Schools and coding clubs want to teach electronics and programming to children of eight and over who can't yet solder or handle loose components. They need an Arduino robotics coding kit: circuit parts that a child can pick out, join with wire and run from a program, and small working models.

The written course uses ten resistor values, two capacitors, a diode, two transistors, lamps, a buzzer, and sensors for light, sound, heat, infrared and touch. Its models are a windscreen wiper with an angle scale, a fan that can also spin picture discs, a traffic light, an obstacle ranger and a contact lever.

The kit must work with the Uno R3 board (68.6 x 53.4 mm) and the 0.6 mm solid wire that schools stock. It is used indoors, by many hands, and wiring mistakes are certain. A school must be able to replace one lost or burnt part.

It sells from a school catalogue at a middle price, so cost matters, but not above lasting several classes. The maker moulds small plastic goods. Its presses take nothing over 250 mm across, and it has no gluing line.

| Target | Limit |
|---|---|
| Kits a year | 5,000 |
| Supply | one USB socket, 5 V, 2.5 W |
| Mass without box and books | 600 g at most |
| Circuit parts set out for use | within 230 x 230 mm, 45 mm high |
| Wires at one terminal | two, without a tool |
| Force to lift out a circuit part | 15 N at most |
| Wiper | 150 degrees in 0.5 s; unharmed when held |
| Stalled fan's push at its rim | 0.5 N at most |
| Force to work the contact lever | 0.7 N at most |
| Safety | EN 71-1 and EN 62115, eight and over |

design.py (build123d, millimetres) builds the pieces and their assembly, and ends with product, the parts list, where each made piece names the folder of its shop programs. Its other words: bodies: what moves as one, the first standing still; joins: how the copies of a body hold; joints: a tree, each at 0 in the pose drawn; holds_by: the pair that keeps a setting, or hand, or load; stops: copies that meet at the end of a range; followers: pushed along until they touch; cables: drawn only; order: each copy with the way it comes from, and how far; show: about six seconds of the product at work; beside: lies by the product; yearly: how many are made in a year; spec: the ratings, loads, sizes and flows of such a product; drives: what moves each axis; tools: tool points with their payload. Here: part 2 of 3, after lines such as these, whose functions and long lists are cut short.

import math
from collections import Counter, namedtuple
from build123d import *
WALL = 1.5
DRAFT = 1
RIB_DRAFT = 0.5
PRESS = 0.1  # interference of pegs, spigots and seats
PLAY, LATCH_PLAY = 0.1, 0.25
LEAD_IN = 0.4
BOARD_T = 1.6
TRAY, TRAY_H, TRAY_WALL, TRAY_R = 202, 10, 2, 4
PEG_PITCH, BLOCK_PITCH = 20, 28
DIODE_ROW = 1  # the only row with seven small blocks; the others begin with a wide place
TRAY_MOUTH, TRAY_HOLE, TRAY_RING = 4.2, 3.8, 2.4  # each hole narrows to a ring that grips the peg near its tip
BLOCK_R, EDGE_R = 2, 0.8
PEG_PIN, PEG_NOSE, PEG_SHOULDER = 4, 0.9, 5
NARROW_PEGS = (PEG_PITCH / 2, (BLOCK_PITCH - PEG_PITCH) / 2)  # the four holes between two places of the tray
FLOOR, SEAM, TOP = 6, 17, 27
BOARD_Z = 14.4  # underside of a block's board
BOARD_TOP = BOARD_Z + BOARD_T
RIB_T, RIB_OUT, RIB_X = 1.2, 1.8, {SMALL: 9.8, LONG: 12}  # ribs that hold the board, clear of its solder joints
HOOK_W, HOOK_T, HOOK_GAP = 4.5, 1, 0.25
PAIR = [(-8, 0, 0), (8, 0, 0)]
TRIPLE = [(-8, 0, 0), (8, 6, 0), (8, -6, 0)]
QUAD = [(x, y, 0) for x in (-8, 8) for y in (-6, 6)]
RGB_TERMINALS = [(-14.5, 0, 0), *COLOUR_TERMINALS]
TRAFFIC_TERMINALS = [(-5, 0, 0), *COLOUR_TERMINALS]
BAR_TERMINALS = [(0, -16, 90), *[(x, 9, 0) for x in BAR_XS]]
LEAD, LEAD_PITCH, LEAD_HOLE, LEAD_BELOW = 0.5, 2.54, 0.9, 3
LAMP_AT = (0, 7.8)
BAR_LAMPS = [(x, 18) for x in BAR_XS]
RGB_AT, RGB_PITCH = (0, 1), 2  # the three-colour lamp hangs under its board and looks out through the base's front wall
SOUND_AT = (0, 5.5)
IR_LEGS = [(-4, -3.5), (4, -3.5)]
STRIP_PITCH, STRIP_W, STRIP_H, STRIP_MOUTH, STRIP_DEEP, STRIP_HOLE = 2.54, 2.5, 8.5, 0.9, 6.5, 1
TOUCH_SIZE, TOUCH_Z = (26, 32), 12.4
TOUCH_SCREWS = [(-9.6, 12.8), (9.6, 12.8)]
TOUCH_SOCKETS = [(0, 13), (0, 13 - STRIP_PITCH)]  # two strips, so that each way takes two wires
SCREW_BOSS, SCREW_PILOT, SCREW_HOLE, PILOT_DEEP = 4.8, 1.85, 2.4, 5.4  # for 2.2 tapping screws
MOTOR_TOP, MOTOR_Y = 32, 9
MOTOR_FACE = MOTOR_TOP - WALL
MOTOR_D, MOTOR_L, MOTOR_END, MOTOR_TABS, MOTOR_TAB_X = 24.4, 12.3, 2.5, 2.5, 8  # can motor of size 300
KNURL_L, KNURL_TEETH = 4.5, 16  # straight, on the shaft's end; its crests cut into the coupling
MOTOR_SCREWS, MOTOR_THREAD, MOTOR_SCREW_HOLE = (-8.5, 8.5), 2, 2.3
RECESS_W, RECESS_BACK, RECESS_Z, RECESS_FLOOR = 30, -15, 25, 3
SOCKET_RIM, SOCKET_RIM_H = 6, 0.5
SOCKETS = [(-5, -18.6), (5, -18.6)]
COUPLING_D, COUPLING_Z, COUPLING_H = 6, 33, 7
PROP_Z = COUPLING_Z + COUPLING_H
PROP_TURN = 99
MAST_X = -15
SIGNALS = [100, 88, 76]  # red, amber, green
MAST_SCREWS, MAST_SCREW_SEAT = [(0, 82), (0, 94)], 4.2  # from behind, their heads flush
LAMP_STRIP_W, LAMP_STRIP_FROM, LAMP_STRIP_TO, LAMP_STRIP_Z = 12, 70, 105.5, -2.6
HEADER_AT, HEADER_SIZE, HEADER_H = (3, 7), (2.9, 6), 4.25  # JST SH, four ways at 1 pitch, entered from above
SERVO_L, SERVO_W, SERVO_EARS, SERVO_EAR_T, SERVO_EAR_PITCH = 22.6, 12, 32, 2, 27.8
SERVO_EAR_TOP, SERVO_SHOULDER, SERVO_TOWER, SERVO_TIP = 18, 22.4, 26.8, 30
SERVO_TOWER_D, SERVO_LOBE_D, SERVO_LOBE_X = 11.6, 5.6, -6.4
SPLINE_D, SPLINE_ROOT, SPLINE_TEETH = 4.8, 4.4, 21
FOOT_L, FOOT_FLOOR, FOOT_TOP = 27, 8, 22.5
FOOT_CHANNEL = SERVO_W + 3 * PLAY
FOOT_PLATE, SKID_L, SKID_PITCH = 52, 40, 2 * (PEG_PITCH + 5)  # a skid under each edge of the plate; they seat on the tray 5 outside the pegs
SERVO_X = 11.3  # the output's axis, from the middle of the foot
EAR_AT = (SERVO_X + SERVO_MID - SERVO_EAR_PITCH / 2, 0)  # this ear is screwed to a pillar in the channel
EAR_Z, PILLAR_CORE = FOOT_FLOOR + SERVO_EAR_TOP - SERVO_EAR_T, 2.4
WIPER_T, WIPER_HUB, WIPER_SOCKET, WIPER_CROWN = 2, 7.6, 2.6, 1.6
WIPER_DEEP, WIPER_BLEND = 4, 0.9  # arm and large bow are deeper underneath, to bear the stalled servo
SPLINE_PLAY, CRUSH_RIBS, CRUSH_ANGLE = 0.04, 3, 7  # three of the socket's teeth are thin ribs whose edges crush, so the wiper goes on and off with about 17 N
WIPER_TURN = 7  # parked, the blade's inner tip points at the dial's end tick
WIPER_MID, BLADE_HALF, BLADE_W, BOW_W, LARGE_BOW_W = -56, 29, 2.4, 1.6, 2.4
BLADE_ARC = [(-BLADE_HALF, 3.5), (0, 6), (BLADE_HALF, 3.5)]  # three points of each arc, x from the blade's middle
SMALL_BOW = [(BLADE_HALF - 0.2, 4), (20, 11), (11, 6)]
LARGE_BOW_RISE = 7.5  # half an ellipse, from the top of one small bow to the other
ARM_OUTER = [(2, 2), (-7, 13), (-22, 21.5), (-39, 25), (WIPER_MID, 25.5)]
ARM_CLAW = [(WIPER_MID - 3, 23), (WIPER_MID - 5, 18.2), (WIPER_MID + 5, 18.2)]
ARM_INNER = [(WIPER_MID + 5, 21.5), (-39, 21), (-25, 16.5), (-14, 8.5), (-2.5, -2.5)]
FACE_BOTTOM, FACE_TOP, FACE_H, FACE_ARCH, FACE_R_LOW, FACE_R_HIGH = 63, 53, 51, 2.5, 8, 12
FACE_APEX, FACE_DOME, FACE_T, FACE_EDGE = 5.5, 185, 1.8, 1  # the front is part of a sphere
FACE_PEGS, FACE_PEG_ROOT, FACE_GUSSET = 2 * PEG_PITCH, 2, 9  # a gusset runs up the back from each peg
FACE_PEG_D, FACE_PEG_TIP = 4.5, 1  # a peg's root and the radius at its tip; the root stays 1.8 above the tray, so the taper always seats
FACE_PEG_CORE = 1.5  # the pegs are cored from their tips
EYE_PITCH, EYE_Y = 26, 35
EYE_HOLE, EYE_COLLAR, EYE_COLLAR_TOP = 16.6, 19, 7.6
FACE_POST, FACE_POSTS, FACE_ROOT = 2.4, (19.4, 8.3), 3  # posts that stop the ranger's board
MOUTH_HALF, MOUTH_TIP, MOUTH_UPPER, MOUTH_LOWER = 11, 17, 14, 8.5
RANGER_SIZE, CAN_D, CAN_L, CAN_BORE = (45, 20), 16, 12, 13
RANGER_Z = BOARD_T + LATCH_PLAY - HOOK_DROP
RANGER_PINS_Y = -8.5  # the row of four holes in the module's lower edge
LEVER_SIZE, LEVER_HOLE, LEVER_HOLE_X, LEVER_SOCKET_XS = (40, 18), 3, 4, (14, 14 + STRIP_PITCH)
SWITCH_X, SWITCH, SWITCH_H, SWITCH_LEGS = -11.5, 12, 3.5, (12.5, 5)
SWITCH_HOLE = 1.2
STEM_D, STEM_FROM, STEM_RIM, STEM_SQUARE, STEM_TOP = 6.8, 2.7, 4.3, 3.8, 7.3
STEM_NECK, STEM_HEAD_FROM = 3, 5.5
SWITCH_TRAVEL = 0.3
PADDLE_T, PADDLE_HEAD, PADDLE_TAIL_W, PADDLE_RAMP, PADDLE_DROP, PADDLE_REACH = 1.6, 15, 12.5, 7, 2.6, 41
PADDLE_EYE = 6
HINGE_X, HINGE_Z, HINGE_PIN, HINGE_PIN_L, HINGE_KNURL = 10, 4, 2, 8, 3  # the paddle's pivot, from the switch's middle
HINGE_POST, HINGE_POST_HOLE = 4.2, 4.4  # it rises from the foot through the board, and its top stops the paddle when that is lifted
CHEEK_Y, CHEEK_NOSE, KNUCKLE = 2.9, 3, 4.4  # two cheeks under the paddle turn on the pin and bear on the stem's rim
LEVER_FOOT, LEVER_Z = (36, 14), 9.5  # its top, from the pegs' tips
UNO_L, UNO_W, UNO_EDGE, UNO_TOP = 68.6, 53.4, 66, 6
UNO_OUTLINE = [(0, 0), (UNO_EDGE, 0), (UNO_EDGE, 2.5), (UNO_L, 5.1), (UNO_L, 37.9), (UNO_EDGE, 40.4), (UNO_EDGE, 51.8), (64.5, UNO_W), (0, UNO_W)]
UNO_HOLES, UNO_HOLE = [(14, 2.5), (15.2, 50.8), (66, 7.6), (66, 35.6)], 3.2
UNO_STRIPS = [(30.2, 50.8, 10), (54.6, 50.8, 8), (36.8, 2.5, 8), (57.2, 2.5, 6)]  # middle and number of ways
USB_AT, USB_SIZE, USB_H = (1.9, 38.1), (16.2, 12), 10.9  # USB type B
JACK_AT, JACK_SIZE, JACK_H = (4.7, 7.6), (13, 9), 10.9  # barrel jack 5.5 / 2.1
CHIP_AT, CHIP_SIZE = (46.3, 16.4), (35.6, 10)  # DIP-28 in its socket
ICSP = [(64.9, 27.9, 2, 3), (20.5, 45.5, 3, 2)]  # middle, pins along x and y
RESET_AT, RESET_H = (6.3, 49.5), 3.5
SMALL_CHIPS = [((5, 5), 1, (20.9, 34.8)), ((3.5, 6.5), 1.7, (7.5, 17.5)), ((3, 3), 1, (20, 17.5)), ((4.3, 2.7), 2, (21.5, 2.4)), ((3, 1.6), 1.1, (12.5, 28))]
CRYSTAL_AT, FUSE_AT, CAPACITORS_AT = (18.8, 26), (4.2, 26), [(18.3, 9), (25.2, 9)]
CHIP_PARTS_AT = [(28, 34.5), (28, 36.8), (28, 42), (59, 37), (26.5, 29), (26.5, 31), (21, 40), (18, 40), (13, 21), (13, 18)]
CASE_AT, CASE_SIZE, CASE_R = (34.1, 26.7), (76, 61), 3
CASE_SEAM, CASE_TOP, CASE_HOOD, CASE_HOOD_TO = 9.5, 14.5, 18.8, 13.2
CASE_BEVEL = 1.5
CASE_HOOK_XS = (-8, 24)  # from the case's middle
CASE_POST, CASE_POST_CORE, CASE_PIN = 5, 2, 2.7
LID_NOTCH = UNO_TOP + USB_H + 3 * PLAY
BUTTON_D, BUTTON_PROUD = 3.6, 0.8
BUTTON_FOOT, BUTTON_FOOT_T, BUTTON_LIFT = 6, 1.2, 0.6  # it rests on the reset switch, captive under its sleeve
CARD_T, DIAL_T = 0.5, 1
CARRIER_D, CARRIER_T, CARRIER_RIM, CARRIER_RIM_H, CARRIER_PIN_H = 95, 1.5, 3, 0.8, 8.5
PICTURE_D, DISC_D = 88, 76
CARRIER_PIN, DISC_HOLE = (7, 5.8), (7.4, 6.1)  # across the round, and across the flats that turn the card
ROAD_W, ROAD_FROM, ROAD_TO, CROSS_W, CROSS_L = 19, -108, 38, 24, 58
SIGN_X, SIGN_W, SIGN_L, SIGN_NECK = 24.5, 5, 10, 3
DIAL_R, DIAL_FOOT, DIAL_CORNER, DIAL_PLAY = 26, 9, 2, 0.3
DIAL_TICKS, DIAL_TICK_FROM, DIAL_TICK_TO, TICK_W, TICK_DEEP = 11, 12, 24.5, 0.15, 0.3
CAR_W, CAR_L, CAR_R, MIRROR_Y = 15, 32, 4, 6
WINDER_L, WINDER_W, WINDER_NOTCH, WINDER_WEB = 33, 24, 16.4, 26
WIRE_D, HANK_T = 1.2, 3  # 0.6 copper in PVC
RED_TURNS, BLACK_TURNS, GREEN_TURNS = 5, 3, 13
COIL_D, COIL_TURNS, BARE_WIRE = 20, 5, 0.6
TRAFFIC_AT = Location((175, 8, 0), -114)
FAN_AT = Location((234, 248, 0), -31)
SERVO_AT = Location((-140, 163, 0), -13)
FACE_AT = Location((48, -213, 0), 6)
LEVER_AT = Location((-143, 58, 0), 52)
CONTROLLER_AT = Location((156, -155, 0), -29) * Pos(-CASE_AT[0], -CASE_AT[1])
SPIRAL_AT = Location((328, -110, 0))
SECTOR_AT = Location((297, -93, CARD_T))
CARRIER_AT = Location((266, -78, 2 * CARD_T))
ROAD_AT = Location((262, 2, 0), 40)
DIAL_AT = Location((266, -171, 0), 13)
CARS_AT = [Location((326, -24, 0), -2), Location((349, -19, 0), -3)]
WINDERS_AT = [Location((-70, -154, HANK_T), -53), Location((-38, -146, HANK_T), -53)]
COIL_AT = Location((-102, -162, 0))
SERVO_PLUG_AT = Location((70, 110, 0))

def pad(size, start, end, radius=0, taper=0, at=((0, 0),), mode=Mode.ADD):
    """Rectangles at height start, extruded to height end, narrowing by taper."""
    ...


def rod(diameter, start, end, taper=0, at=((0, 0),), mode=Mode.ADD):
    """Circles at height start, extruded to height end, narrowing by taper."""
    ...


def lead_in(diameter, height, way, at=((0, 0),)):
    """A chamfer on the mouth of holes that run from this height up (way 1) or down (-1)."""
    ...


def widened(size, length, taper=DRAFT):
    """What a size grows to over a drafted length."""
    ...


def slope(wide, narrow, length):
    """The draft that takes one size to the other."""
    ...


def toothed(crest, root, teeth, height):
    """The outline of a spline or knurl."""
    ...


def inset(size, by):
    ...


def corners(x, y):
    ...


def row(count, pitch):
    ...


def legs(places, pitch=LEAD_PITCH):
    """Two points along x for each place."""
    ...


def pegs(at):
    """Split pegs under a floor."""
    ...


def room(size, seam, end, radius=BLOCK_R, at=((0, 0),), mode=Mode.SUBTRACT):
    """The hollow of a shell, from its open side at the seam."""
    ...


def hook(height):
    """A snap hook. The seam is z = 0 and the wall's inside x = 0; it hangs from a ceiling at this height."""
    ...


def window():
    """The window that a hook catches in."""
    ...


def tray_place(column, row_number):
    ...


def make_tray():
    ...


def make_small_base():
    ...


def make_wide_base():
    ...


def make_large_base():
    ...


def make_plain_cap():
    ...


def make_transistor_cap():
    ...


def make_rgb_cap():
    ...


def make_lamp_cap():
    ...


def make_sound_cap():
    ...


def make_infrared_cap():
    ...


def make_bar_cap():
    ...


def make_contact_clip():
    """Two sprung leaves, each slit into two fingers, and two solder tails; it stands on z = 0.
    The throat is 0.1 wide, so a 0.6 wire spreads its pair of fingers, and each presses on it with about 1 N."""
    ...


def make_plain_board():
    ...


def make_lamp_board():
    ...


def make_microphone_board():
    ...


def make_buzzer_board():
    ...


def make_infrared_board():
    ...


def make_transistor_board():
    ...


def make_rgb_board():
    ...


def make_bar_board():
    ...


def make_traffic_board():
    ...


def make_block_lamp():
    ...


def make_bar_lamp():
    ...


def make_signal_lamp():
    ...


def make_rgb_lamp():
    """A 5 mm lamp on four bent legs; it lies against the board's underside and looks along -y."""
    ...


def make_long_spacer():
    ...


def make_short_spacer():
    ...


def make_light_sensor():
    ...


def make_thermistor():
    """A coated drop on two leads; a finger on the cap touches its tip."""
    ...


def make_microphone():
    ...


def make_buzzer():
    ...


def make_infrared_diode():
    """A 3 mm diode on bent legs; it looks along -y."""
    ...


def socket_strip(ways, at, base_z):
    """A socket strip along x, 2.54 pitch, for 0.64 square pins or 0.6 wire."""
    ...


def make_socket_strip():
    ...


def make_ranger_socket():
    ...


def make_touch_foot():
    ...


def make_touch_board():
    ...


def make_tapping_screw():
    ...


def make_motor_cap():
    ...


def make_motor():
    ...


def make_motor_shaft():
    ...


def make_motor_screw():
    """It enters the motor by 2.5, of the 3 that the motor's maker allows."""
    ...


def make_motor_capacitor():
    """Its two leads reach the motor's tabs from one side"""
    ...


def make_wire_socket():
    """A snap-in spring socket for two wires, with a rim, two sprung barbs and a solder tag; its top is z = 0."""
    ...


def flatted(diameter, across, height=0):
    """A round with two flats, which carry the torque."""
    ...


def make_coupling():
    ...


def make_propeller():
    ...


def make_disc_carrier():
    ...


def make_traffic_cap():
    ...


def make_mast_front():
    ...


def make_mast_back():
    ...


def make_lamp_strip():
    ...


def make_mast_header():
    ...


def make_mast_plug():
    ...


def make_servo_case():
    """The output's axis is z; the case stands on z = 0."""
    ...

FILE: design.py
def wiper_socket():
    """The outline for the servo's 4.8 spline with 21 teeth."""
    crest, half = SPLINE_D + SPLINE_PLAY, 180 / SPLINE_TEETH
    tooth = [(crest, 0), (SPLINE_ROOT + SPLINE_PLAY, half)]
    rib = [(crest, 0), (crest, half - CRUSH_ANGLE / 2), (SPLINE_ROOT - PRESS, half), (crest, half + CRUSH_ANGLE / 2)]
    teeth = [rib, *[tooth] * (SPLINE_TEETH // CRUSH_RIBS - 1)] * CRUSH_RIBS
    with BuildSketch(Plane.XY.offset(-WIPER_SOCKET)) as outline:
        Polygon(*[Vector(size / 2, 0).rotate(Axis.Z, 2 * k * half + angle) for k, flanks in enumerate(teeth) for size, angle in flanks], align=None)
    return outline.sketch


def make_servo_output():
    with BuildPart() as output:
        rod(SPLINE_D, SERVO_SHOULDER + PLAY, SERVO_TOWER + LEAD_IN)
        extrude(toothed(SPLINE_D, SPLINE_ROOT, SPLINE_TEETH, SERVO_TOWER), SERVO_TIP - SERVO_TOWER)
        rod(1.7, SERVO_TIP, SERVO_TOWER, mode=Mode.SUBTRACT)
    return output.part


def make_servo_plug():
    with BuildPart() as plug:
        pad((14, 3 * STRIP_PITCH + 0.3), 0, 2.6)
        with BuildSketch(Plane.YZ.offset(7)):
            with Locations(*[(y, 1.3) for y in row(3, STRIP_PITCH)]):
                Rectangle(STRIP_MOUTH, STRIP_MOUTH)
        extrude(amount=-STRIP_DEEP, mode=Mode.SUBTRACT)
    return plug.part


def pillar_core(mode=Mode.SUBTRACT):
    return rod(PILLAR_CORE, FLOOR, EAR_Z - PILOT_DEEP - WALL, RIB_DRAFT, [EAR_AT], mode)


def make_servo_foot():
    """A channel on a square plate, whose four pegs take the same holes as the motor block's."""
    width = FOOT_CHANNEL + 2 * WALL + PLAY
    with BuildPart() as channel:
        pad((2 * FOOT_L, widened(FOOT_CHANNEL, FOOT_TOP - FOOT_FLOOR, RIB_DRAFT)), FOOT_TOP, FOOT_FLOOR, taper=RIB_DRAFT)
    with BuildPart() as foot:
        pad((FOOT_L, width), FLOOR, FOOT_TOP, taper=DRAFT)
        fillet(foot.edges().group_by(Axis.Z)[-1].sort_by(SortBy.LENGTH)[:2], 2)
        add(channel.part, mode=Mode.SUBTRACT)
        pad((FOOT_PLATE, FOOT_PLATE), FLOOR, FOOT_FLOOR, BLOCK_R, DRAFT)

        rod(SCREW_BOSS + 2 * PLAY, FOOT_FLOOR, EAR_Z, RIB_DRAFT, [EAR_AT])  # the case's end stops against it
        rod(SCREW_PILOT, EAR_Z, EAR_Z - PILOT_DEEP, at=[EAR_AT], mode=Mode.SUBTRACT)
        pillar_core()
        pad((SKID_L, RIB_T), FLOOR, PEG_PIN, taper=DRAFT, at=[(0, y) for y in row(2, SKID_PITCH)])
        pad((RIB_T, SKID_L), FLOOR, PEG_PIN, taper=DRAFT, at=[(x, 0) for x in row(2, SKID_PITCH)])
        pegs(corners(PEG_PITCH, PEG_PITCH))
    return foot.part


def make_wiper():
    """Blade, two small bows, the large bow and the arm, all in one piece; the tip of the servo's spline is z = 0."""
    bow_x, bow_y = SMALL_BOW[1]
    with BuildPart() as wiper:
        with BuildSketch(Plane.XY.offset(WIPER_CROWN)) as arm:
            with Locations((WIPER_MID, bow_y)):
                Ellipse(bow_x + LARGE_BOW_W / 2, LARGE_BOW_RISE + LARGE_BOW_W / 2)
                Ellipse(bow_x - LARGE_BOW_W / 2, LARGE_BOW_RISE - LARGE_BOW_W / 2, mode=Mode.SUBTRACT)
                Rectangle(2 * BLADE_HALF, BLADE_HALF, align=(Align.CENTER, Align.MAX), mode=Mode.SUBTRACT)
            with BuildLine():
                Spline(*ARM_OUTER)
                Polyline(ARM_OUTER[-1], *ARM_CLAW, ARM_INNER[0])
                Spline(*ARM_INNER)
                Line(ARM_INNER[-1], ARM_OUTER[0])
            make_face()
            fillet(arm.vertices().filter_by(lambda corner: corner.Y > bow_y + 1), WIPER_BLEND)
        extrude(amount=-WIPER_DEEP)
        with BuildSketch(Plane.XY.offset(WIPER_CROWN)):
            for arc, side, width in ((BLADE_ARC, 1, BLADE_W), (SMALL_BOW, -1, BOW_W), (SMALL_BOW, 1, BOW_W)):
                SlotArc(Edge.make_three_point_arc(*[(WIPER_MID + side * x, y) for x, y in arc]), width)
        extrude(amount=-WIPER_T)
        rod(WIPER_HUB, -WIPER_SOCKET, WIPER_CROWN + 0.8)
        fillet(wiper.edges().group_by(Axis.Z)[-1], 0.6)
        extrude(wiper_socket(), WIPER_SOCKET, mode=Mode.SUBTRACT)
        lead_in(SPLINE_ROOT - 2 * PLAY, -WIPER_SOCKET, 1)
    return wiper.part


# ================================================================ face stand and ranger
def face_hooks():
    """They catch behind the two ends of the ranger's board."""
    return [Pos(0, EYE_Y) * Rot(0, 0, turn) * Pos(HOOK_GAP - PLAY - RANGER_SIZE[0] / 2, 0) for turn in (0, 180)]


def face_peg_core(mode=Mode.SUBTRACT):
    return rod(FACE_PEG_CORE, 0, FLOOR, DRAFT, mode=mode)


def face_peg():
    """A plain peg that stands on its tip. It has the taper of the tray's holes, 1 in 6, and wedges in them."""
    with BuildPart() as body:
        rod(FACE_PEG_D, FLOOR, 0, slope(TRAY_MOUTH, TRAY_HOLE, TRAY_RING))
        fillet(body.edges().group_by(Axis.Z)[0], FACE_PEG_TIP)
        face_peg_core()
    return body.part


def face_pegs():
    """They stand out of the lower edge."""
    return [Pos(x, -FLOOR) * Rot(-90, 0, 0) for x in row(2, FACE_PEGS)]


def face_form(rim, wall):
    """The domed form of the face, less a rim and a wall."""
    half, top = FACE_TOP / 2, FACE_H - FACE_ARCH
    with BuildPart() as form:
        with BuildSketch() as outline:
            with BuildLine():
                Polyline((-half, top), (-FACE_BOTTOM / 2, 0), (FACE_BOTTOM / 2, 0), (half, top))
                ThreePointArc((half, top), (0, FACE_H), (-half, top))
            make_face()
            fillet(outline.vertices().group_by(Axis.Y)[-1], FACE_R_HIGH)
            fillet(outline.vertices().group_by(Axis.Y)[0], FACE_R_LOW)
            if rim:
                offset(amount=-rim)
        extrude(amount=2 * FACE_APEX, taper=DRAFT)
        with Locations((0, FACE_H / 2, FACE_APEX - FACE_DOME)):
            Sphere(FACE_DOME - wall, rotation=(0, 90, 0), mode=Mode.INTERSECT)
        if not wall:
            fillet(form.faces().filter_by(GeomType.SPHERE).edges(), FACE_EDGE)
    return form.part


def make_face_stand():
    """The back of the rim is z = 0, its lower edge y = 0."""
    eyes, foot = legs([(0, EYE_Y)], EYE_PITCH), face_peg()
    with BuildPart() as face:
        add(face_form(0, 0))
        rod(EYE_COLLAR, 0, EYE_COLLAR_TOP, DRAFT, eyes)
        fillet(face.edges().group_by(Axis.Z)[-1], 0.4)
        add(face_form(WALL, FACE_T), mode=Mode.SUBTRACT)
        with BuildSketch() as mouth:
            with BuildLine():
                ThreePointArc((-MOUTH_HALF, MOUTH_TIP), (0, MOUTH_LOWER), (MOUTH_HALF, MOUTH_TIP))
                ThreePointArc((MOUTH_HALF, MOUTH_TIP), (0, MOUTH_UPPER), (-MOUTH_HALF, MOUTH_TIP))
            make_face()
            fillet(mouth.vertices(), 0.5)
        extrude(amount=FACE_APEX, mode=Mode.SUBTRACT)
        rod(EYE_HOLE, EYE_COLLAR_TOP, 0, DRAFT, eyes, Mode.SUBTRACT)
        rod(FACE_POST, FACE_ROOT, RANGER_Z, DRAFT, [(x, EYE_Y + y) for x, y in corners(*FACE_POSTS)])
        with Locations(*face_hooks()):
            add(hook(FACE_ROOT))
        with Locations(*face_pegs()):
            add(foot)
        with BuildSketch(Plane.XZ):
            with Locations(*legs([(0, 0)], FACE_PEGS)):
                Circle(PEG_SHOULDER / 2)
        extrude(amount=-FACE_PEG_ROOT)
        with BuildSketch(*[Plane.YZ.offset(x) for x in row(2, FACE_PEGS)]):
            Polygon((FACE_PEG_ROOT / 2, -FACE_PEG_ROOT), (FACE_PEG_ROOT, -FACE_PEG_ROOT), (FACE_GUSSET, FACE_PEG_ROOT), (FACE_PEG_ROOT / 2, FACE_PEG_ROOT), align=None)
        extrude(amount=RIB_T / 2, both=True)
    return face.part


def make_ranger_board():
    """The ranger's parts share an origin: the middle of the board's front."""
    with BuildPart() as board:
        pad(RANGER_SIZE, 0, -BOARD_T, 1)
        rod(1.6, 0, -BOARD_T, at=corners(RANGER_SIZE[0] / 2 - 1.8, RANGER_SIZE[1] / 2 - 1.8), mode=Mode.SUBTRACT)
        rod(STRIP_HOLE, 0, -BOARD_T, at=[(x, RANGER_PINS_Y) for x in row(4, STRIP_PITCH)], mode=Mode.SUBTRACT)
    return board.part


def make_ranger_can():
    with BuildPart() as can:
        rod(CAN_D, 0, CAN_L)
        fillet(can.edges().group_by(Axis.Z)[-1], 0.5)
        rod(CAN_BORE, CAN_L, CAN_L / 2, mode=Mode.SUBTRACT)
        rod(CAN_BORE / 2, CAN_L / 2, CAN_L - 3)
        rod(CAN_BORE / 2 - 0.5, CAN_L - 3, CAN_L - 4.5, 55, mode=Mode.SUBTRACT)  # the cone
    return can.part


def make_ranger_liner():
    with BuildPart() as liner:
        rod(CAN_BORE, CAN_L / 2, CAN_L - 0.3)
        rod(CAN_BORE - 0.6, CAN_L / 2 + 1, CAN_L, mode=Mode.SUBTRACT)
        rod(CAN_BORE / 2, CAN_L / 2, CAN_L, mode=Mode.SUBTRACT)
    return liner.part


def make_ranger_parts():
    """Three chips on the board's back."""
    with BuildPart() as parts:
        pad((4, 9), -BOARD_T, -BOARD_T - 1.5, at=[(-14, 0), (14, 0)])
        pad((9, 4), -BOARD_T, -BOARD_T - 1.5, at=[(0, 4)])
    return parts.part


# ================================================================ contact lever
def switch_legs():
    return [(SWITCH_X + x, y) for x, y in corners(SWITCH_LEGS[0] / 2, SWITCH_LEGS[1] / 2)]


def cross_pin(diameter, x, z, length, mode=Mode.ADD):
    """A round along y."""
    with BuildSketch(Plane.XZ) as section:
        with Locations((x, z)):
            Circle(diameter / 2)
    return extrude(section.sketch, length / 2, both=True, mode=mode)


def post_hole(length, mode=Mode.SUBTRACT):
    return cross_pin(HINGE_PIN, SWITCH_X + HINGE_X, LEVER_Z + BOARD_T + HINGE_Z, length, mode)


def make_lever_foot():
    """A channel under the board. The screw's boss and a skid under the paddle's end seat on the tray"""
    length, width = LEVER_FOOT
    boss = [(LEVER_HOLE_X, 0)]
    with BuildPart() as foot:
        pad(LEVER_FOOT, FLOOR, LEVER_Z, 1, DRAFT)
        pad((2 * length, width - 2 * WALL), LEVER_Z, FLOOR + WALL, taper=DRAFT, mode=Mode.SUBTRACT)
        for end in (LEVER_Z, PEG_PIN):
            rod(SCREW_BOSS, FLOOR, end, RIB_DRAFT, boss)
        rod(SCREW_PILOT, LEVER_Z, PEG_PIN, at=boss, mode=Mode.SUBTRACT)
        rod(HINGE_POST, FLOOR + WALL, LEVER_Z + BOARD_T + STEM_TOP + PADDLE_T, RIB_DRAFT, [(SWITCH_X + HINGE_X, 0)])
        fillet(foot.edges().group_by(Axis.Z)[-1], LEAD_IN)
        post_hole(HINGE_PIN_L)
        pad((RIB_T, width - 2 * WALL), FLOOR, PEG_PIN, taper=DRAFT, at=[((RIB_T - length) / 2, 0)])
        pegs(corners(*NARROW_PEGS))
    return foot.part


def make_hinge_pin():
    with BuildPart() as pin:
        rod(HINGE_PIN, -HINGE_PIN_L / 2, HINGE_PIN_L / 2)
        chamfer(pin.edges().filter_by(GeomType.CIRCLE), 0.3)
        extrude(toothed(HINGE_PIN + PRESS, HINGE_PIN - PRESS, KNURL_TEETH, -HINGE_KNURL / 2), HINGE_KNURL)
    return pin.part


def make_lever_board():
    with BuildPart() as board:
        pad(LEVER_SIZE, 0, BOARD_T, 1.5)
        rod(LEVER_HOLE, 0, BOARD_T, at=[(LEVER_HOLE_X, 0)], mode=Mode.SUBTRACT)
        rod(HINGE_POST_HOLE, 0, BOARD_T, at=[(SWITCH_X + HINGE_X, 0)], mode=Mode.SUBTRACT)
        rod(SWITCH_HOLE, 0, BOARD_T, at=switch_legs(), mode=Mode.SUBTRACT)
        rod(STRIP_HOLE, 0, BOARD_T, at=[(x, y) for x in LEVER_SOCKET_XS for y in row(3, STRIP_PITCH)], mode=Mode.SUBTRACT)
    return board.part


def make_switch_body():
    """Tactile switch 12 x 12 x 7.3."""
    with BuildPart() as body:
        pad((SWITCH, SWITCH), 0, SWITCH_H - 0.4)
        pad(inset((SWITCH, SWITCH), 0.15), 0, SWITCH_H)
        rod(1.7, SWITCH_H, SWITCH_H + 0.2, at=corners(4.6, 4.6))
        rod(STEM_D + PLAY, SWITCH_H, STEM_FROM - SWITCH_TRAVEL, mode=Mode.SUBTRACT)
        pad((0.3, 1), -LEAD_BELOW, 1.3, at=corners(SWITCH_LEGS[0] / 2, SWITCH_LEGS[1] / 2))
        pad((SWITCH_LEGS[0], 1), 1, 1.3, at=[(0, y) for y in row(2, SWITCH_LEGS[1])])
    return body.part


def make_switch_stem():
    with BuildPart() as stem:
        rod(STEM_D, STEM_FROM, STEM_RIM)
        pad((STEM_NECK, STEM_SQUARE), STEM_RIM, STEM_HEAD_FROM)
        pad((STEM_SQUARE, STEM_SQUARE), STEM_HEAD_FROM, STEM_TOP)
    return stem.part


def paddle_crank():
    """The paddle's underside, from its head to its tail."""
    head, low = PADDLE_HEAD / 2, STEM_TOP - PADDLE_DROP
    return [(head, STEM_TOP), (-head, STEM_TOP), (-head - PADDLE_RAMP, low), (-PADDLE_REACH, low)]


def cheek_back():
    """The cheeks' upper edge, from the paddle's head down to the knuckle."""
    return [(PADDLE_HEAD / 2, STEM_TOP), (HINGE_X + KNUCKLE / 4, HINGE_Z + KNUCKLE / 2), (HINGE_X + KNUCKLE / 2, HINGE_Z + KNUCKLE / 4), (HINGE_X + KNUCKLE / 2, HINGE_Z)]


def cheek_holes(length, mode=Mode.SUBTRACT):
    return cross_pin(HINGE_PIN + 2 * PLAY, HINGE_X, HINGE_Z, length, mode)


def make_paddle():
    """A press of 0.5 N on its tail closes the switch after 1.5 of travel; at about 5.5 N the foot lifts out of the tray, so the switch bears about 28 N at most."""
    crank = paddle_crank()
    widths = (PADDLE_HEAD, PADDLE_HEAD, PADDLE_TAIL_W, PADDLE_TAIL_W)
    side = [(x, w / 2) for (x, _), w in zip(crank, widths)]
    with BuildPart() as cheeks:
        with BuildSketch(Plane.XZ):
            Polygon(crank[2], (SWITCH / 2, STEM_TOP - PADDLE_DROP), (HINGE_X - KNUCKLE / 2, HINGE_Z), *cheek_back()[::-1], crank[1], align=None)
            with Locations((HINGE_X, HINGE_Z)):
                Circle(KNUCKLE / 2)
            with Locations((0, STEM_RIM + CHEEK_NOSE / 2)):
                Circle(CHEEK_NOSE / 2)
        extrude(amount=PADDLE_HEAD, both=True)
        pad((2 * PADDLE_REACH, RIB_T), STEM_TOP, 0, taper=RIB_DRAFT, at=[(0, y) for y in row(2, 2 * CHEEK_Y)], mode=Mode.INTERSECT)
    with BuildPart() as paddle:
        with BuildSketch(Plane.XZ):
            Polygon(*crank, *[(x, z + PADDLE_T) for x, z in reversed(crank)], align=None)
        extrude(amount=PADDLE_HEAD, both=True)
        with BuildSketch() as plan:
            Polygon(*side, *[(x, -y) for x, y in reversed(side)], align=None)
            fillet(plan.vertices().group_by(Axis.X)[0], 4)
            fillet(plan.vertices().group_by(Axis.X)[-1], 2)
        extrude(amount=2 * STEM_TOP, mode=Mode.INTERSECT)
        rod(PADDLE_EYE, STEM_TOP + PADDLE_T, STEM_TOP, mode=Mode.SUBTRACT)
        add(cheeks.part)
        cheek_holes(PADDLE_HEAD)
    return paddle.part


# ================================================================ controller and its case
def icsp_pins(header):
    x, y, along_x, along_y = header
    return [(x + i, y + j) for i in row(along_x, STRIP_PITCH) for j in row(along_y, STRIP_PITCH)]


def make_controller_board():
    with BuildPart() as board:
        with BuildSketch(Plane.XY.offset(UNO_TOP - BOARD_T)):
            Polygon(*UNO_OUTLINE, align=None)
            with Locations(*UNO_HOLES):
                Circle(UNO_HOLE / 2, mode=Mode.SUBTRACT)
        extrude(amount=BOARD_T)
    return board.part


def make_controller_sockets():
    with BuildPart() as sockets:
        for x, y, ways in UNO_STRIPS:
            socket_strip(ways, (x, y), UNO_TOP)
        for x, y, along_x, along_y in ICSP:
            pad((along_x * STRIP_PITCH, along_y * STRIP_PITCH), UNO_TOP, UNO_TOP + 2.5, at=[(x, y)])
        pad(JACK_SIZE, UNO_TOP, UNO_TOP + JACK_H, at=[JACK_AT])
        with BuildSketch(Plane.YZ.offset(JACK_AT[0] - JACK_SIZE[0] / 2)):
            with Locations((JACK_AT[1], UNO_TOP + 6.5)):
                Circle(3.15)
                Circle(1, mode=Mode.SUBTRACT)
        extrude(amount=9, mode=Mode.SUBTRACT)
    return sockets.part


def make_controller_chips():
    with BuildPart() as chips:
        pad(CHIP_SIZE, UNO_TOP, UNO_TOP + 4, at=[CHIP_AT])
        pad((CHIP_SIZE[0] - 0.6, 7.2), UNO_TOP + 4, UNO_TOP + 8, at=[CHIP_AT])
        rod(2.4, UNO_TOP + 8, UNO_TOP + 7.4, at=[(CHIP_AT[0] + CHIP_SIZE[0] / 2, CHIP_AT[1])], mode=Mode.SUBTRACT)
        for size, height, at in SMALL_CHIPS:
            pad(size, UNO_TOP, UNO_TOP + height, at=[at])
    return chips.part


def make_controller_metal():
    """USB shell, crystal, capacitors, reset switch, fuse, small parts, and the pins of the processor and the headers."""
    with BuildPart() as metal:
        pad(USB_SIZE, UNO_TOP, UNO_TOP + USB_H, at=[USB_AT])
        with BuildSketch(Plane.YZ.offset(USB_AT[0] - USB_SIZE[0] / 2)):
            with Locations((USB_AT[1], UNO_TOP + USB_H / 2)):
                Rectangle(8.45, 7.8)
                Rectangle(5.6, 3.2, mode=Mode.SUBTRACT)
        extrude(amount=9, mode=Mode.SUBTRACT)
        pad((11, 4.6), UNO_TOP, UNO_TOP + 3.6, 2.2, at=[CRYSTAL_AT])
        rod(6.3, UNO_TOP, UNO_TOP + 5.4, at=CAPACITORS_AT)
        pad((6, 6), UNO_TOP, UNO_TOP + 2.5, at=[RESET_AT])
        rod(3, UNO_TOP, UNO_TOP + RESET_H, at=[RESET_AT])
        pad((3.2, 4.5), UNO_TOP, UNO_TOP + 1, at=[FUSE_AT])
        pad((2, 1.2), UNO_TOP, UNO_TOP + 0.8, at=CHIP_PARTS_AT)
        pad((1.3, 0.3), UNO_TOP + 4, UNO_TOP + 6.5, at=[(CHIP_AT[0] + x, CHIP_AT[1] + y) for x in row(14, STRIP_PITCH) for y in row(2, 7.5)])
        pad((0.64, 0.64), UNO_TOP + 2.5, UNO_TOP + STRIP_H, at=[pin for header in ICSP for pin in icsp_pins(header)])
    return metal.part


def case_hooks():
    return [Pos(CASE_AT[0] + x, CASE_AT[1], CASE_SEAM) * Rot(0, 0, turn) * Pos(CASE_SIZE[1] / 2 - WALL, 0) for x in CASE_HOOK_XS for turn in (90, -90)]


def port_notches(end, mode=Mode.SUBTRACT):
    """Notches for the USB socket and the jack, from the seam to this height."""
    wall = CASE_AT[0] - CASE_SIZE[0] / 2 + WALL / 2
    return [pad((3 * WALL, size[1] + 1.2), CASE_SEAM, end, taper=3 * DRAFT, at=[(wall, at[1])], mode=mode) for at, size in ((USB_AT, USB_SIZE), (JACK_AT, JACK_SIZE))]


def post_cores(mode=Mode.SUBTRACT):
    return rod(CASE_POST_CORE, 0, UNO_TOP - BOARD_T - 0.8, DRAFT, UNO_HOLES, mode)


def make_case_base():
    seat = UNO_TOP - BOARD_T
    with BuildPart() as shell:
        pad(CASE_SIZE, CASE_SEAM, 0, CASE_R, DRAFT, [CASE_AT])
        fillet(shell.edges().group_by(Axis.Z)[0], 1)
        room(CASE_SIZE, CASE_SEAM, WALL, CASE_R, [CASE_AT])
        rod(CASE_POST - 0.6, WALL, seat, DRAFT, UNO_HOLES)
        rod(CASE_PIN, seat, UNO_TOP - 0.2, 5, UNO_HOLES)
        post_cores()
        port_notches(UNO_TOP - 0.2)
        with Locations(*case_hooks()):
            add(window(), mode=Mode.SUBTRACT)
    return shell.part


def lid_form(wall):
    """The lid's stepped form, less a wall: a rounded hood and a bevelled deck."""
    size, radius = inset(CASE_SIZE, wall), CASE_R - wall
    with BuildPart() as deck:
        pad(size, CASE_SEAM, CASE_TOP - wall, radius, DRAFT, [CASE_AT])
        chamfer(deck.edges().group_by(Axis.Z)[-1], CASE_BEVEL - 0.6 * wall)
    with BuildPart() as form:
        pad(size, CASE_SEAM, CASE_HOOD - wall, radius, DRAFT, [CASE_AT])
        pad((CASE_SIZE[0], 2 * CASE_SIZE[1]), CASE_HOOD, CASE_SEAM, taper=3 * DRAFT, at=[(CASE_HOOD_TO - wall + CASE_SIZE[0] / 2, CASE_AT[1])], mode=Mode.SUBTRACT)
        if not wall:
            fillet(form.edges().group_by(Axis.Z)[-1], 0.8)
        add(deck.part)
    return form.part


def make_case_lid():
    ceiling = CASE_TOP - WALL
    with BuildPart() as lid:
        add(lid_form(0))
        add(lid_form(WALL), mode=Mode.SUBTRACT)
        port_notches(LID_NOTCH)
        with Locations(*case_hooks()):
            add(hook(ceiling - CASE_SEAM))
        rod(CASE_POST - 1, ceiling, UNO_TOP + PLAY, RIB_DRAFT, UNO_HOLES)  # they hold the board on its pins
        with BuildSketch(Plane.XY.offset(ceiling)):
            for first, second in (UNO_STRIPS[:2], UNO_STRIPS[2:]):
                start, end = first[0] - first[2] * STRIP_PITCH / 2, second[0] + second[2] * STRIP_PITCH / 2
                with Locations(((start + end) / 2, first[1])):
                    Rectangle(end - start + 0.5, STRIP_W + 0.6)
            for x, y, along_x, along_y in ICSP:
                with Locations((x, y)):
                    Rectangle(along_x * STRIP_PITCH + 0.4, along_y * STRIP_PITCH + 0.4)
            with Locations(CHIP_AT):
                Rectangle(CHIP_SIZE[0] + 0.4, CHIP_SIZE[1] - 0.4)
        extrude(amount=WALL, mode=Mode.SUBTRACT)
        sleeve = UNO_TOP + RESET_H + BUTTON_FOOT_T + BUTTON_LIFT
        rod(BUTTON_FOOT + 4 * PLAY, CASE_HOOD - WALL, sleeve, DRAFT, [RESET_AT])
        rod(BUTTON_D + 4 * PLAY, sleeve, CASE_HOOD - WALL, DRAFT, [RESET_AT], Mode.SUBTRACT)
        rod(BUTTON_D + 2 * PLAY, CASE_HOOD - WALL, CASE_HOOD, at=[RESET_AT], mode=Mode.SUBTRACT)
    return lid.part


def make_reset_button():
    with BuildPart() as button:
        rod(BUTTON_FOOT, BUTTON_FOOT_T, 0, DRAFT)
        rod(BUTTON_D, BUTTON_FOOT_T, CASE_HOOD + BUTTON_PROUD - UNO_TOP - RESET_H, DRAFT)
        fillet(button.edges().group_by(Axis.Z)[-1], 0.6)
    return button.part


# ================================================================ cards and wire
def disc(diameter):
    with BuildPart() as card:
        rod(diameter, 0, CARD_T)
        extrude(flatted(*DISC_HOLE), CARD_T, mode=Mode.SUBTRACT)
    return card.part


def make_picture_disc():
    return disc(PICTURE_D)


def make_small_disc():
    return disc(DISC_D)


def make_crossroads():
    with BuildPart() as card:
        with BuildSketch() as outline:
            with Locations(((ROAD_FROM + ROAD_TO) / 2, 0)):
                Rectangle(ROAD_TO - ROAD_FROM, ROAD_W)
            Rectangle(CROSS_W, CROSS_L)
            for side in (-1, 1):  # two little signals
                with Locations((side * SIGN_X, -side * (ROAD_W + SIGN_NECK) / 2)):
                    Rectangle(SIGN_NECK, SIGN_NECK)
                with Locations((side * SIGN_X, -side * ((ROAD_W + SIGN_L) / 2 + SIGN_NECK))):
                    Rectangle(SIGN_W, SIGN_L)
            fillet(outline.vertices(), 0.45)
        extrude(amount=CARD_T)
    return card.part

def dial_ticks():
    return [180 * k / (DIAL_TICKS - 1) for k in range(DIAL_TICKS)]


def make_dial():
    """It drops over the servo's tower."""
    with BuildPart() as card:
        with BuildSketch() as outline:
            with BuildLine():
                ThreePointArc((DIAL_R, 0), (0, DIAL_R), (-DIAL_R, 0))
                Polyline((-DIAL_R, 0), (-DIAL_R, -DIAL_FOOT), (DIAL_R, -DIAL_FOOT), (DIAL_R, 0))
            make_face()
            fillet(outline.vertices().group_by(Axis.Y)[0], DIAL_CORNER)
            Circle(SERVO_TOWER_D / 2 + DIAL_PLAY, mode=Mode.SUBTRACT)
            with Locations((-SERVO_LOBE_X, 0)):
                Circle(SERVO_LOBE_D / 2 + DIAL_PLAY, mode=Mode.SUBTRACT)
        extrude(amount=DIAL_T)
        with BuildSketch(Plane.XY.offset(DIAL_T)):
            with PolarLocations((DIAL_TICK_FROM + DIAL_TICK_TO) / 2, DIAL_TICKS, 0, 180, endpoint=True):
                Rectangle(DIAL_TICK_TO - DIAL_TICK_FROM, TICK_W)
        extrude(amount=-TICK_DEEP, mode=Mode.SUBTRACT)
    return card.part


def make_car():
    with BuildPart() as card:
        with BuildSketch():
            RectangleRounded(CAR_W, CAR_L, CAR_R)
            with Locations((0, MIRROR_Y)):
                SlotOverall(CAR_W + 3, 3)
        extrude(amount=CARD_T)
    return card.part


def make_winder():
    with BuildPart() as winder:
        with BuildSketch() as outline:
            Rectangle(WINDER_L, WINDER_W)
            with Locations(*legs([(0, 0)], WINDER_L)):
                Rectangle(WINDER_L - WINDER_WEB, WINDER_NOTCH, mode=Mode.SUBTRACT)
            fillet(outline.vertices(), 0.8)
        extrude(amount=WALL)
    return winder.part


def hank(turns):
    inner = WALL / 2
    with BuildSketch(Plane.YZ.offset(WINDER_WEB / 2)) as section:
        with Locations((0, WALL + (HANK_T - WIRE_D / 2) / 2)):
            Rectangle(turns * WIRE_D, HANK_T - WIRE_D / 2)
        with Locations(*[(y, WALL + HANK_T - WIRE_D / 2) for y in row(turns, WIRE_D)]):
            Circle(WIRE_D / 2 - 0.02)
    with BuildPart() as wire:
        extrude(section.sketch, -WINDER_WEB / 2)
        revolve(section.sketch, Axis((WINDER_WEB / 2, 0, inner), (0, 1, 0)), 90)
        mirror(about=Plane.XY.offset(inner))
        mirror(about=Plane.YZ)
    return wire.part


def make_red_wire():
    return hank(RED_TURNS)


def make_black_wire():
    return hank(BLACK_TURNS)


def make_green_wire():
    return hank(GREEN_TURNS)


def make_bare_wire():
    with BuildPart() as coil:
        with BuildSketch(Plane.XZ):
            with Locations(*[(COIL_D / 2 + k % 2 * BARE_WIRE / 2, BARE_WIRE * (0.5 + 0.8 * k)) for k in range(COIL_TURNS)]):
                Circle(BARE_WIRE / 2)
        revolve(axis=Axis.Z)
    return coil.part


# ================================================================ the set, laid out
Block = namedtuple("Block", "board base cap at terminals parts spacer", defaults=[None])


def on_tray(column, row_number, shift=(0, 0)):
    x, y = tray_place(column, row_number)
    return Pos(x + shift[0], y + shift[1], TRAY_H - PEG_PIN)


def small(board, column, row_number, cap_name="Plain cap", terminals=PAIR, parts=()):
    return Block(board, "Small base", cap_name, on_tray(column, row_number), terminals, parts, "Long spacer" if cap_name == "Lamp cap" else None)


RESISTORS = ["47R", "100R", "220R", "180R", "560R", "1k", "4k7", "10k", "100k", "10M"]
COLOURS = ["Red", "Yellow", "Green", "Blue", "White"]
BAR_COLOURS = ["Green", "Green", "Yellow", "Red", "Red"]
HALF_STEP = PEG_PITCH / 2
TRAY_BLOCKS = [
    *[small(f"Resistor board {value}", 2 + k % 5, 4 - k // 5) for k, value in enumerate(RESISTORS)],
    small("Capacitor board 100n", 2, 2),
    small("Capacitor board 10u", 3, 2),
    small("Light sensor board", 4, 2, "Lamp cap", parts=[("Light sensor", LAMP_AT)]),
    small("Microphone board", 5, 2, "Sound cap", parts=[("Microphone", SOUND_AT)]),
    small("Buzzer board", 6, 2, "Sound cap", parts=[("Buzzer", SOUND_AT)]),
    small("Diode board", 0, DIODE_ROW),
    small("Infrared board", 1, DIODE_ROW, "Infrared cap", QUAD, list(zip(("Infrared LED", "Infrared receiver"), IR_LEGS))),
    *[small(f"{colour} lamp board", 2 + k, DIODE_ROW, "Lamp cap", parts=[(f"{colour} LED", LAMP_AT)]) for k, colour in enumerate(COLOURS)],
    small("Transistor board", 2, 0, "Transistor cap", TRIPLE),
    small("Power transistor board", 3, 0, "Transistor cap", TRIPLE),
    small("Thermistor board", 6, 0, "Lamp cap", parts=[("Thermistor", LAMP_AT)]),
    Block("RGB board", "Wide base", "RGB cap", on_tray(0, 0, (HALF_STEP, 0)), RGB_TERMINALS, [("RGB LED", RGB_AT)]),
    Block("Lamp bar board", "Large base", "Lamp bar cap", on_tray(0, 4, (HALF_STEP, -HALF_STEP)), BAR_TERMINALS,
          [(f"{c} bar LED", at) for c, at in zip(BAR_COLOURS, BAR_LAMPS)], "Short spacer"),
]
TRAFFIC_BLOCK = Block("Traffic board", "Traffic base", "Traffic cap", TRAFFIC_AT, TRAFFIC_TERMINALS, [("Mast header", HEADER_AT)])
BLOCKS = [*TRAY_BLOCKS, TRAFFIC_BLOCK]

TOUCH_AT = on_tray(4, 0)
MOTOR_AT = FAN_AT * Pos(0, MOTOR_Y, MOTOR_FACE)
TABS_AT = MOTOR_AT * Pos(0, 0, -MOTOR_L - MOTOR_TABS + 0.7)
ROTOR_AT = FAN_AT * Pos(0, MOTOR_Y) * Rot(0, 0, PROP_TURN)
MAST_AT = TRAFFIC_AT * Plane((MAST_X, 0, 0), x_dir=(0, 1, 0), z_dir=(1, 0, 0)).location
SERVO_CASE_AT = SERVO_AT * Pos(SERVO_X, 0, FOOT_FLOOR)
OUTPUT_AT = SERVO_CASE_AT * Rot(0, 0, WIPER_TURN)
STAND_AT = FACE_AT * Pos(0, 0, FLOOR) * Rot(90, 0, 0)
RANGER_AT = STAND_AT * Pos(0, EYE_Y, RANGER_Z)
LEVER_TOP_AT = LEVER_AT * Pos(0, 0, LEVER_Z + BOARD_T)
SWITCH_AT = LEVER_TOP_AT * Pos(SWITCH_X, 0)


def shells(name):
    """Where the bases or caps of that name stand."""
    return [block.at for block in BLOCKS if name in (block.base, block.cap)]


def board_at(name):
    return next(block.at for block in BLOCKS if block.board == name) * Pos(0, 0, BOARD_Z)


def fitted(name):
    """Where the lamps, sensors or spacers of that name stand on their boards."""
    return [block.at * Pos(*at, BOARD_TOP) for block in BLOCKS for part, at in block.parts if name in (part, block.spacer)]


def clip_places():
    return [block.at * Location((x, y, BOARD_TOP), turn) for block in BLOCKS for x, y, turn in block.terminals]


if __name__ == "__main__":
    small_base, wide_base, large_base = make_small_base(), make_wide_base(), make_large_base()
    plain_cap, lamp_cap, sound_cap, transistor_cap = make_plain_cap(), make_lamp_cap(), make_sound_cap(), make_transistor_cap()
    plain_board, lamp_board, transistor_board = make_plain_board(), make_lamp_board(), make_transistor_board()
    clip, block_lamp, bar_lamp, signal_lamp, infrared_diode = make_contact_clip(), make_block_lamp(), make_bar_lamp(), make_signal_lamp(), make_infrared_diode()
    strip, tapping_screw, motor_screw, wire_socket = make_socket_strip(), make_tapping_screw(), make_motor_screw(), make_wire_socket()
    can, liner, small_disc, car, winder, red_wire = make_ranger_can(), make_ranger_liner(), make_small_disc(), make_car(), make_winder(), make_red_wire()
    long_spacer, short_spacer = make_long_spacer(), make_short_spacer()
    assembly = Compound(children=[
        Location() * make_tray(),  # Tray-1
        *[at * small_base for at in shells("Small base")],  # Small base
        shells("Wide base")[0] * wide_base,  # Wide base-1
        shells("Large base")[0] * large_base,  # Large base-1
        *[at * plain_cap for at in shells("Plain cap")],  # Plain cap
        *[at * lamp_cap for at in shells("Lamp cap")],  # Lamp cap
        *[at * sound_cap for at in shells("Sound cap")],  # Sound cap
        *[at * transistor_cap for at in shells("Transistor cap")],  # Transistor cap
        shells("Infrared cap")[0] * make_infrared_cap(),  # Infrared cap-1
        shells("RGB cap")[0] * make_rgb_cap(),  # RGB cap-1
        shells("Lamp bar cap")[0] * make_bar_cap(),  # Lamp bar cap-1
        *[at * clip for at in clip_places()],  # Contact clip
        board_at("Resistor board 47R") * plain_board,  # Resistor board 47R-1
        board_at("Resistor board 100R") * plain_board,  # Resistor board 100R-1
        board_at("Resistor board 180R") * plain_board,  # Resistor board 180R-1
        board_at("Resistor board 220R") * plain_board,  # Resistor board 220R-1
        board_at("Resistor board 560R") * plain_board,  # Resistor board 560R-1
        board_at("Resistor board 1k") * plain_board,  # Resistor board 1k-1
        board_at("Resistor board 4k7") * plain_board,  # Resistor board 4k7-1
        board_at("Resistor board 10k") * plain_board,  # Resistor board 10k-1
        board_at("Resistor board 100k") * plain_board,  # Resistor board 100k-1
        board_at("Resistor board 10M") * plain_board,  # Resistor board 10M-1
        board_at("Capacitor board 100n") * plain_board,  # Capacitor board 100n-1
        board_at("Capacitor board 10u") * plain_board,  # Capacitor board 10u-1
        board_at("Diode board") * plain_board,  # Diode board-1
        board_at("Light sensor board") * lamp_board,  # Light sensor board-1
        board_at("Thermistor board") * lamp_board,  # Thermistor board-1
        board_at("Microphone board") * make_microphone_board(),  # Microphone board-1
        board_at("Buzzer board") * make_buzzer_board(),  # Buzzer board-1
        board_at("Infrared board") * make_infrared_board(),  # Infrared board-1
        board_at("Red lamp board") * lamp_board,  # Red lamp board-1
        board_at("Yellow lamp board") * lamp_board,  # Yellow lamp board-1
        board_at("Green lamp board") * lamp_board,  # Green lamp board-1
        board_at("Blue lamp board") * lamp_board,  # Blue lamp board-1
        board_at("White lamp board") * lamp_board,  # White lamp board-1
        board_at("Transistor board") * transistor_board,  # Transistor board-1
        board_at("Power transistor board") * transistor_board,  # Power transistor board-1
        board_at("RGB board") * make_rgb_board(),  # RGB board-1
        board_at("Lamp bar board") * make_bar_board(),  # Lamp bar board-1
        fitted("Light sensor")[0] * make_light_sensor(),  # Light sensor-1
        fitted("Thermistor")[0] * make_thermistor(),  # Thermistor-1
        fitted("Microphone")[0] * make_microphone(),  # Microphone-1
        fitted("Buzzer")[0] * make_buzzer(),  # Buzzer-1
        fitted("Infrared LED")[0] * infrared_diode,  # Infrared LED-1
        fitted("Infrared receiver")[0] * infrared_diode,  # Infrared receiver-1
        fitted("Red LED")[0] * block_lamp,  # Red LED-1
        fitted("Yellow LED")[0] * block_lamp,  # Yellow LED-1
        fitted("Green LED")[0] * block_lamp,  # Green LED-1
        fitted("Blue LED")[0] * block_lamp,  # Blue LED-1
        fitted("White LED")[0] * block_lamp,  # White LED-1
        *[at * bar_lamp for at in fitted("Green bar LED")],  # Green bar LED
        fitted("Yellow bar LED")[0] * bar_lamp,  # Yellow bar LED-1
        *[at * bar_lamp for at in fitted("Red bar LED")],  # Red bar LED
        fitted("RGB LED")[0] * make_rgb_lamp(),  # RGB LED-1
        *[at * long_spacer for at in fitted("Long spacer")],  # Long spacer
        *[at * short_spacer for at in fitted("Short spacer")],  # Short spacer
        TOUCH_AT * make_touch_foot(),  # Touch foot-1
        TOUCH_AT * Pos(0, 0, TOUCH_Z) * make_touch_board(),  # Touch board-1
        TOUCH_AT * Pos(*TOUCH_SOCKETS[0], TOUCH_Z + BOARD_T) * strip,  # Socket strip-1
        TOUCH_AT * Pos(*TOUCH_SOCKETS[1], TOUCH_Z + BOARD_T) * strip,  # Socket strip-2
        *[TOUCH_AT * Pos(*at, TOUCH_Z + BOARD_T) * tapping_screw for at in TOUCH_SCREWS],  # Touch screw
        TRAFFIC_AT * wide_base,  # Traffic base-1
        TRAFFIC_AT * make_traffic_cap(),  # Traffic cap-1
        board_at("Traffic board") * make_traffic_board(),  # Traffic board-1
        fitted("Mast header")[0] * make_mast_header(),  # Mast header-1
        fitted("Mast header")[0] * make_mast_plug(),  # Mast plug-1
        MAST_AT * make_mast_front(),  # Mast front-1
        MAST_AT * Rot(0, 180, 0) * make_mast_back(),  # Mast back-1
        *[MAST_AT * Rot(0, 180, 0) * Pos(*at, MAST_SCREW_SEAT) * tapping_screw for at in MAST_SCREWS],  # Mast screw
        MAST_AT * Pos(0, 0, LAMP_STRIP_Z) * make_lamp_strip(),  # Lamp strip board-1
        MAST_AT * Pos(0, SIGNALS[0], LAMP_STRIP_Z + BOARD_T) * signal_lamp,  # Red signal LED-1
        MAST_AT * Pos(0, SIGNALS[1], LAMP_STRIP_Z + BOARD_T) * signal_lamp,  # Yellow signal LED-1
        MAST_AT * Pos(0, SIGNALS[2], LAMP_STRIP_Z + BOARD_T) * signal_lamp,  # Green signal LED-1
        FAN_AT * large_base,  # Motor base-1
        FAN_AT * make_motor_cap(),  # Motor cap-1
        MOTOR_AT * make_motor(),  # Motor-1
        MOTOR_AT * make_motor_shaft(),  # Motor shaft-1
        *[MOTOR_AT * Pos(x, 0, WALL) * motor_screw for x in MOTOR_SCREWS],  # Motor screw
        TABS_AT * make_motor_capacitor(),  # Motor capacitor-1
        FAN_AT * Pos(*SOCKETS[0], RECESS_Z + SOCKET_RIM_H) * wire_socket,  # Red socket-1
        FAN_AT * Pos(*SOCKETS[1], RECESS_Z + SOCKET_RIM_H) * wire_socket,  # Black socket-1
        ROTOR_AT * Pos(0, 0, COUPLING_Z) * make_coupling(),  # Coupling-1
        ROTOR_AT * Pos(0, 0, PROP_Z) * make_propeller(),  # Propeller-1
        SERVO_AT * make_servo_foot(),  # Servo foot-1
        SERVO_CASE_AT * make_servo_case(),  # Servo case-1
        SERVO_AT * Pos(*EAR_AT, EAR_Z + SERVO_EAR_T) * tapping_screw,  # Servo screw-1
        OUTPUT_AT * make_servo_output(),  # Servo output-1
        OUTPUT_AT * Pos(0, 0, SERVO_TIP) * make_wiper(),  # Wiper-1
        SERVO_PLUG_AT * make_servo_plug(),  # Servo plug-1
        STAND_AT * make_face_stand(),  # Face stand-1
        RANGER_AT * make_ranger_board(),  # Ranger board-1
        RANGER_AT * make_ranger_parts(),  # Ranger parts-1
        *[RANGER_AT * Pos(x, 0) * can for x in row(2, EYE_PITCH)],  # Ranger transducer
        *[RANGER_AT * Pos(x, 0) * liner for x in row(2, EYE_PITCH)],  # Ranger liner
        RANGER_AT * Pos(0, RANGER_PINS_Y, -BOARD_T) * Rot(180, 0, 0) * make_ranger_socket(),  # Ranger socket-1
        LEVER_AT * make_lever_foot(),  # Lever foot-1
        LEVER_TOP_AT * Pos(LEVER_HOLE_X, 0) * tapping_screw,  # Lever screw-1
        LEVER_TOP_AT * Pos(0, 0, -BOARD_T) * make_lever_board(),  # Lever board-1
        LEVER_TOP_AT * Location((LEVER_SOCKET_XS[0], 0, 0), 90) * strip,  # Socket strip-3
        LEVER_TOP_AT * Location((LEVER_SOCKET_XS[1], 0, 0), 90) * strip,  # Socket strip-4
        SWITCH_AT * make_switch_body(),  # Switch body-1
        SWITCH_AT * make_switch_stem(),  # Switch stem-1
        SWITCH_AT * make_paddle(),  # Paddle-1
        SWITCH_AT * Pos(HINGE_X, 0, HINGE_Z) * Rot(90, 0, 0) * make_hinge_pin(),  # Hinge pin-1
        CONTROLLER_AT * make_case_base(),  # Case base-1
        CONTROLLER_AT * make_case_lid(),  # Case lid-1
        CONTROLLER_AT * Pos(*RESET_AT, UNO_TOP + RESET_H) * make_reset_button(),  # Reset button-1
        CONTROLLER_AT * make_controller_board(),  # Controller board-1
        CONTROLLER_AT * make_controller_sockets(),  # Controller sockets-1
        CONTROLLER_AT * make_controller_chips(),  # Controller chips-1
        CONTROLLER_AT * make_controller_metal(),  # Controller metal parts-1
        SPIRAL_AT * small_disc,  # Spiral disc-1
        SECTOR_AT * small_disc,  # Sector disc-1
        CARRIER_AT * make_disc_carrier(),  # Disc carrier-1
        CARRIER_AT * Pos(0, 0, CARRIER_T) * make_picture_disc(),  # Picture disc-1
        ROAD_AT * make_crossroads(),  # Crossroads card-1
        DIAL_AT * make_dial(),  # Dial card-1
        CARS_AT[0] * car,  # Green car-1
        CARS_AT[1] * car,  # Red car-1
        *[at * winder for at in WINDERS_AT],  # Winder
        *[WINDERS_AT[0] * Pos(0, y) * red_wire for y in row(2, (RED_TURNS + BLACK_TURNS) * WIRE_D)],  # Red wire
        WINDERS_AT[0] * make_black_wire(),  # Black wire-1
        WINDERS_AT[1] * make_green_wire(),  # Green wire-1
        COIL_AT * make_bare_wire(),  # Bare wire coil-1
    ])


# ================================================================ product
def spot(place, x=0, y=0, z=0):
    return [round(v, 3) for v in (place * Pos(x, y, z)).position]


def way(place, x, y, z):
    return [round(a - b, 4) for a, b in zip((place * Pos(x, y, z)).position, place.position)]


UP, DOWN = [0, 0, 1], [0, 0, -1]
ORANGE, GREEN, BLUE, LIME = "#f0960f plastic", "#12613c plastic", "#1c48a2 plastic", "#8fc63a plastic"
CLEAR, YELLOWISH, BLACK, RED = "clear", "#c9c545 clear plastic", "black plastic", "#c8161e plastic"
LAMP_FINISH = {"Red": "#d8303a clear plastic", "Yellow": "#e0c040 clear plastic", "Green": "#6fb040 clear plastic", "Blue": "#5068c0 clear plastic", "White": CLEAR}
SERVO_UNIT = "hobby servo micro 9 g, plastic gears, potentiometer feedback, 4.8 V, 0.2 N m"
MOTOR_UNIT = "flat brushed DC motor RF-300, 6 V, 5000 rpm, 0.32 A stalled, knurled shaft"
UNO_UNIT = "Arduino Uno R3 controller board, 5 V from USB, with 500 mA resettable fuse"
RANGER_UNIT = "ultrasonic ranging module HC-SR04, 5 V, 40 kHz, supplied without its pin header"
SWITCH_UNIT = "tactile switch 12 mm, square stem, sprung by its dome, 2.6 N, 50 mA"
HOOK_UP_WIRE = "hook-up wire, 0.6 solid copper in PVC"


def made(name, material, finish, folder=None):
    return {name: {"folder": folder or name.lower().replace(" ", "_"), "material": material, "finish": finish}}


def bought(name, what, material, finish, grams, **more):
    return {name: {"bought": what, "material": material, "finish": finish, "grams": grams, **more}}


pieces = {}
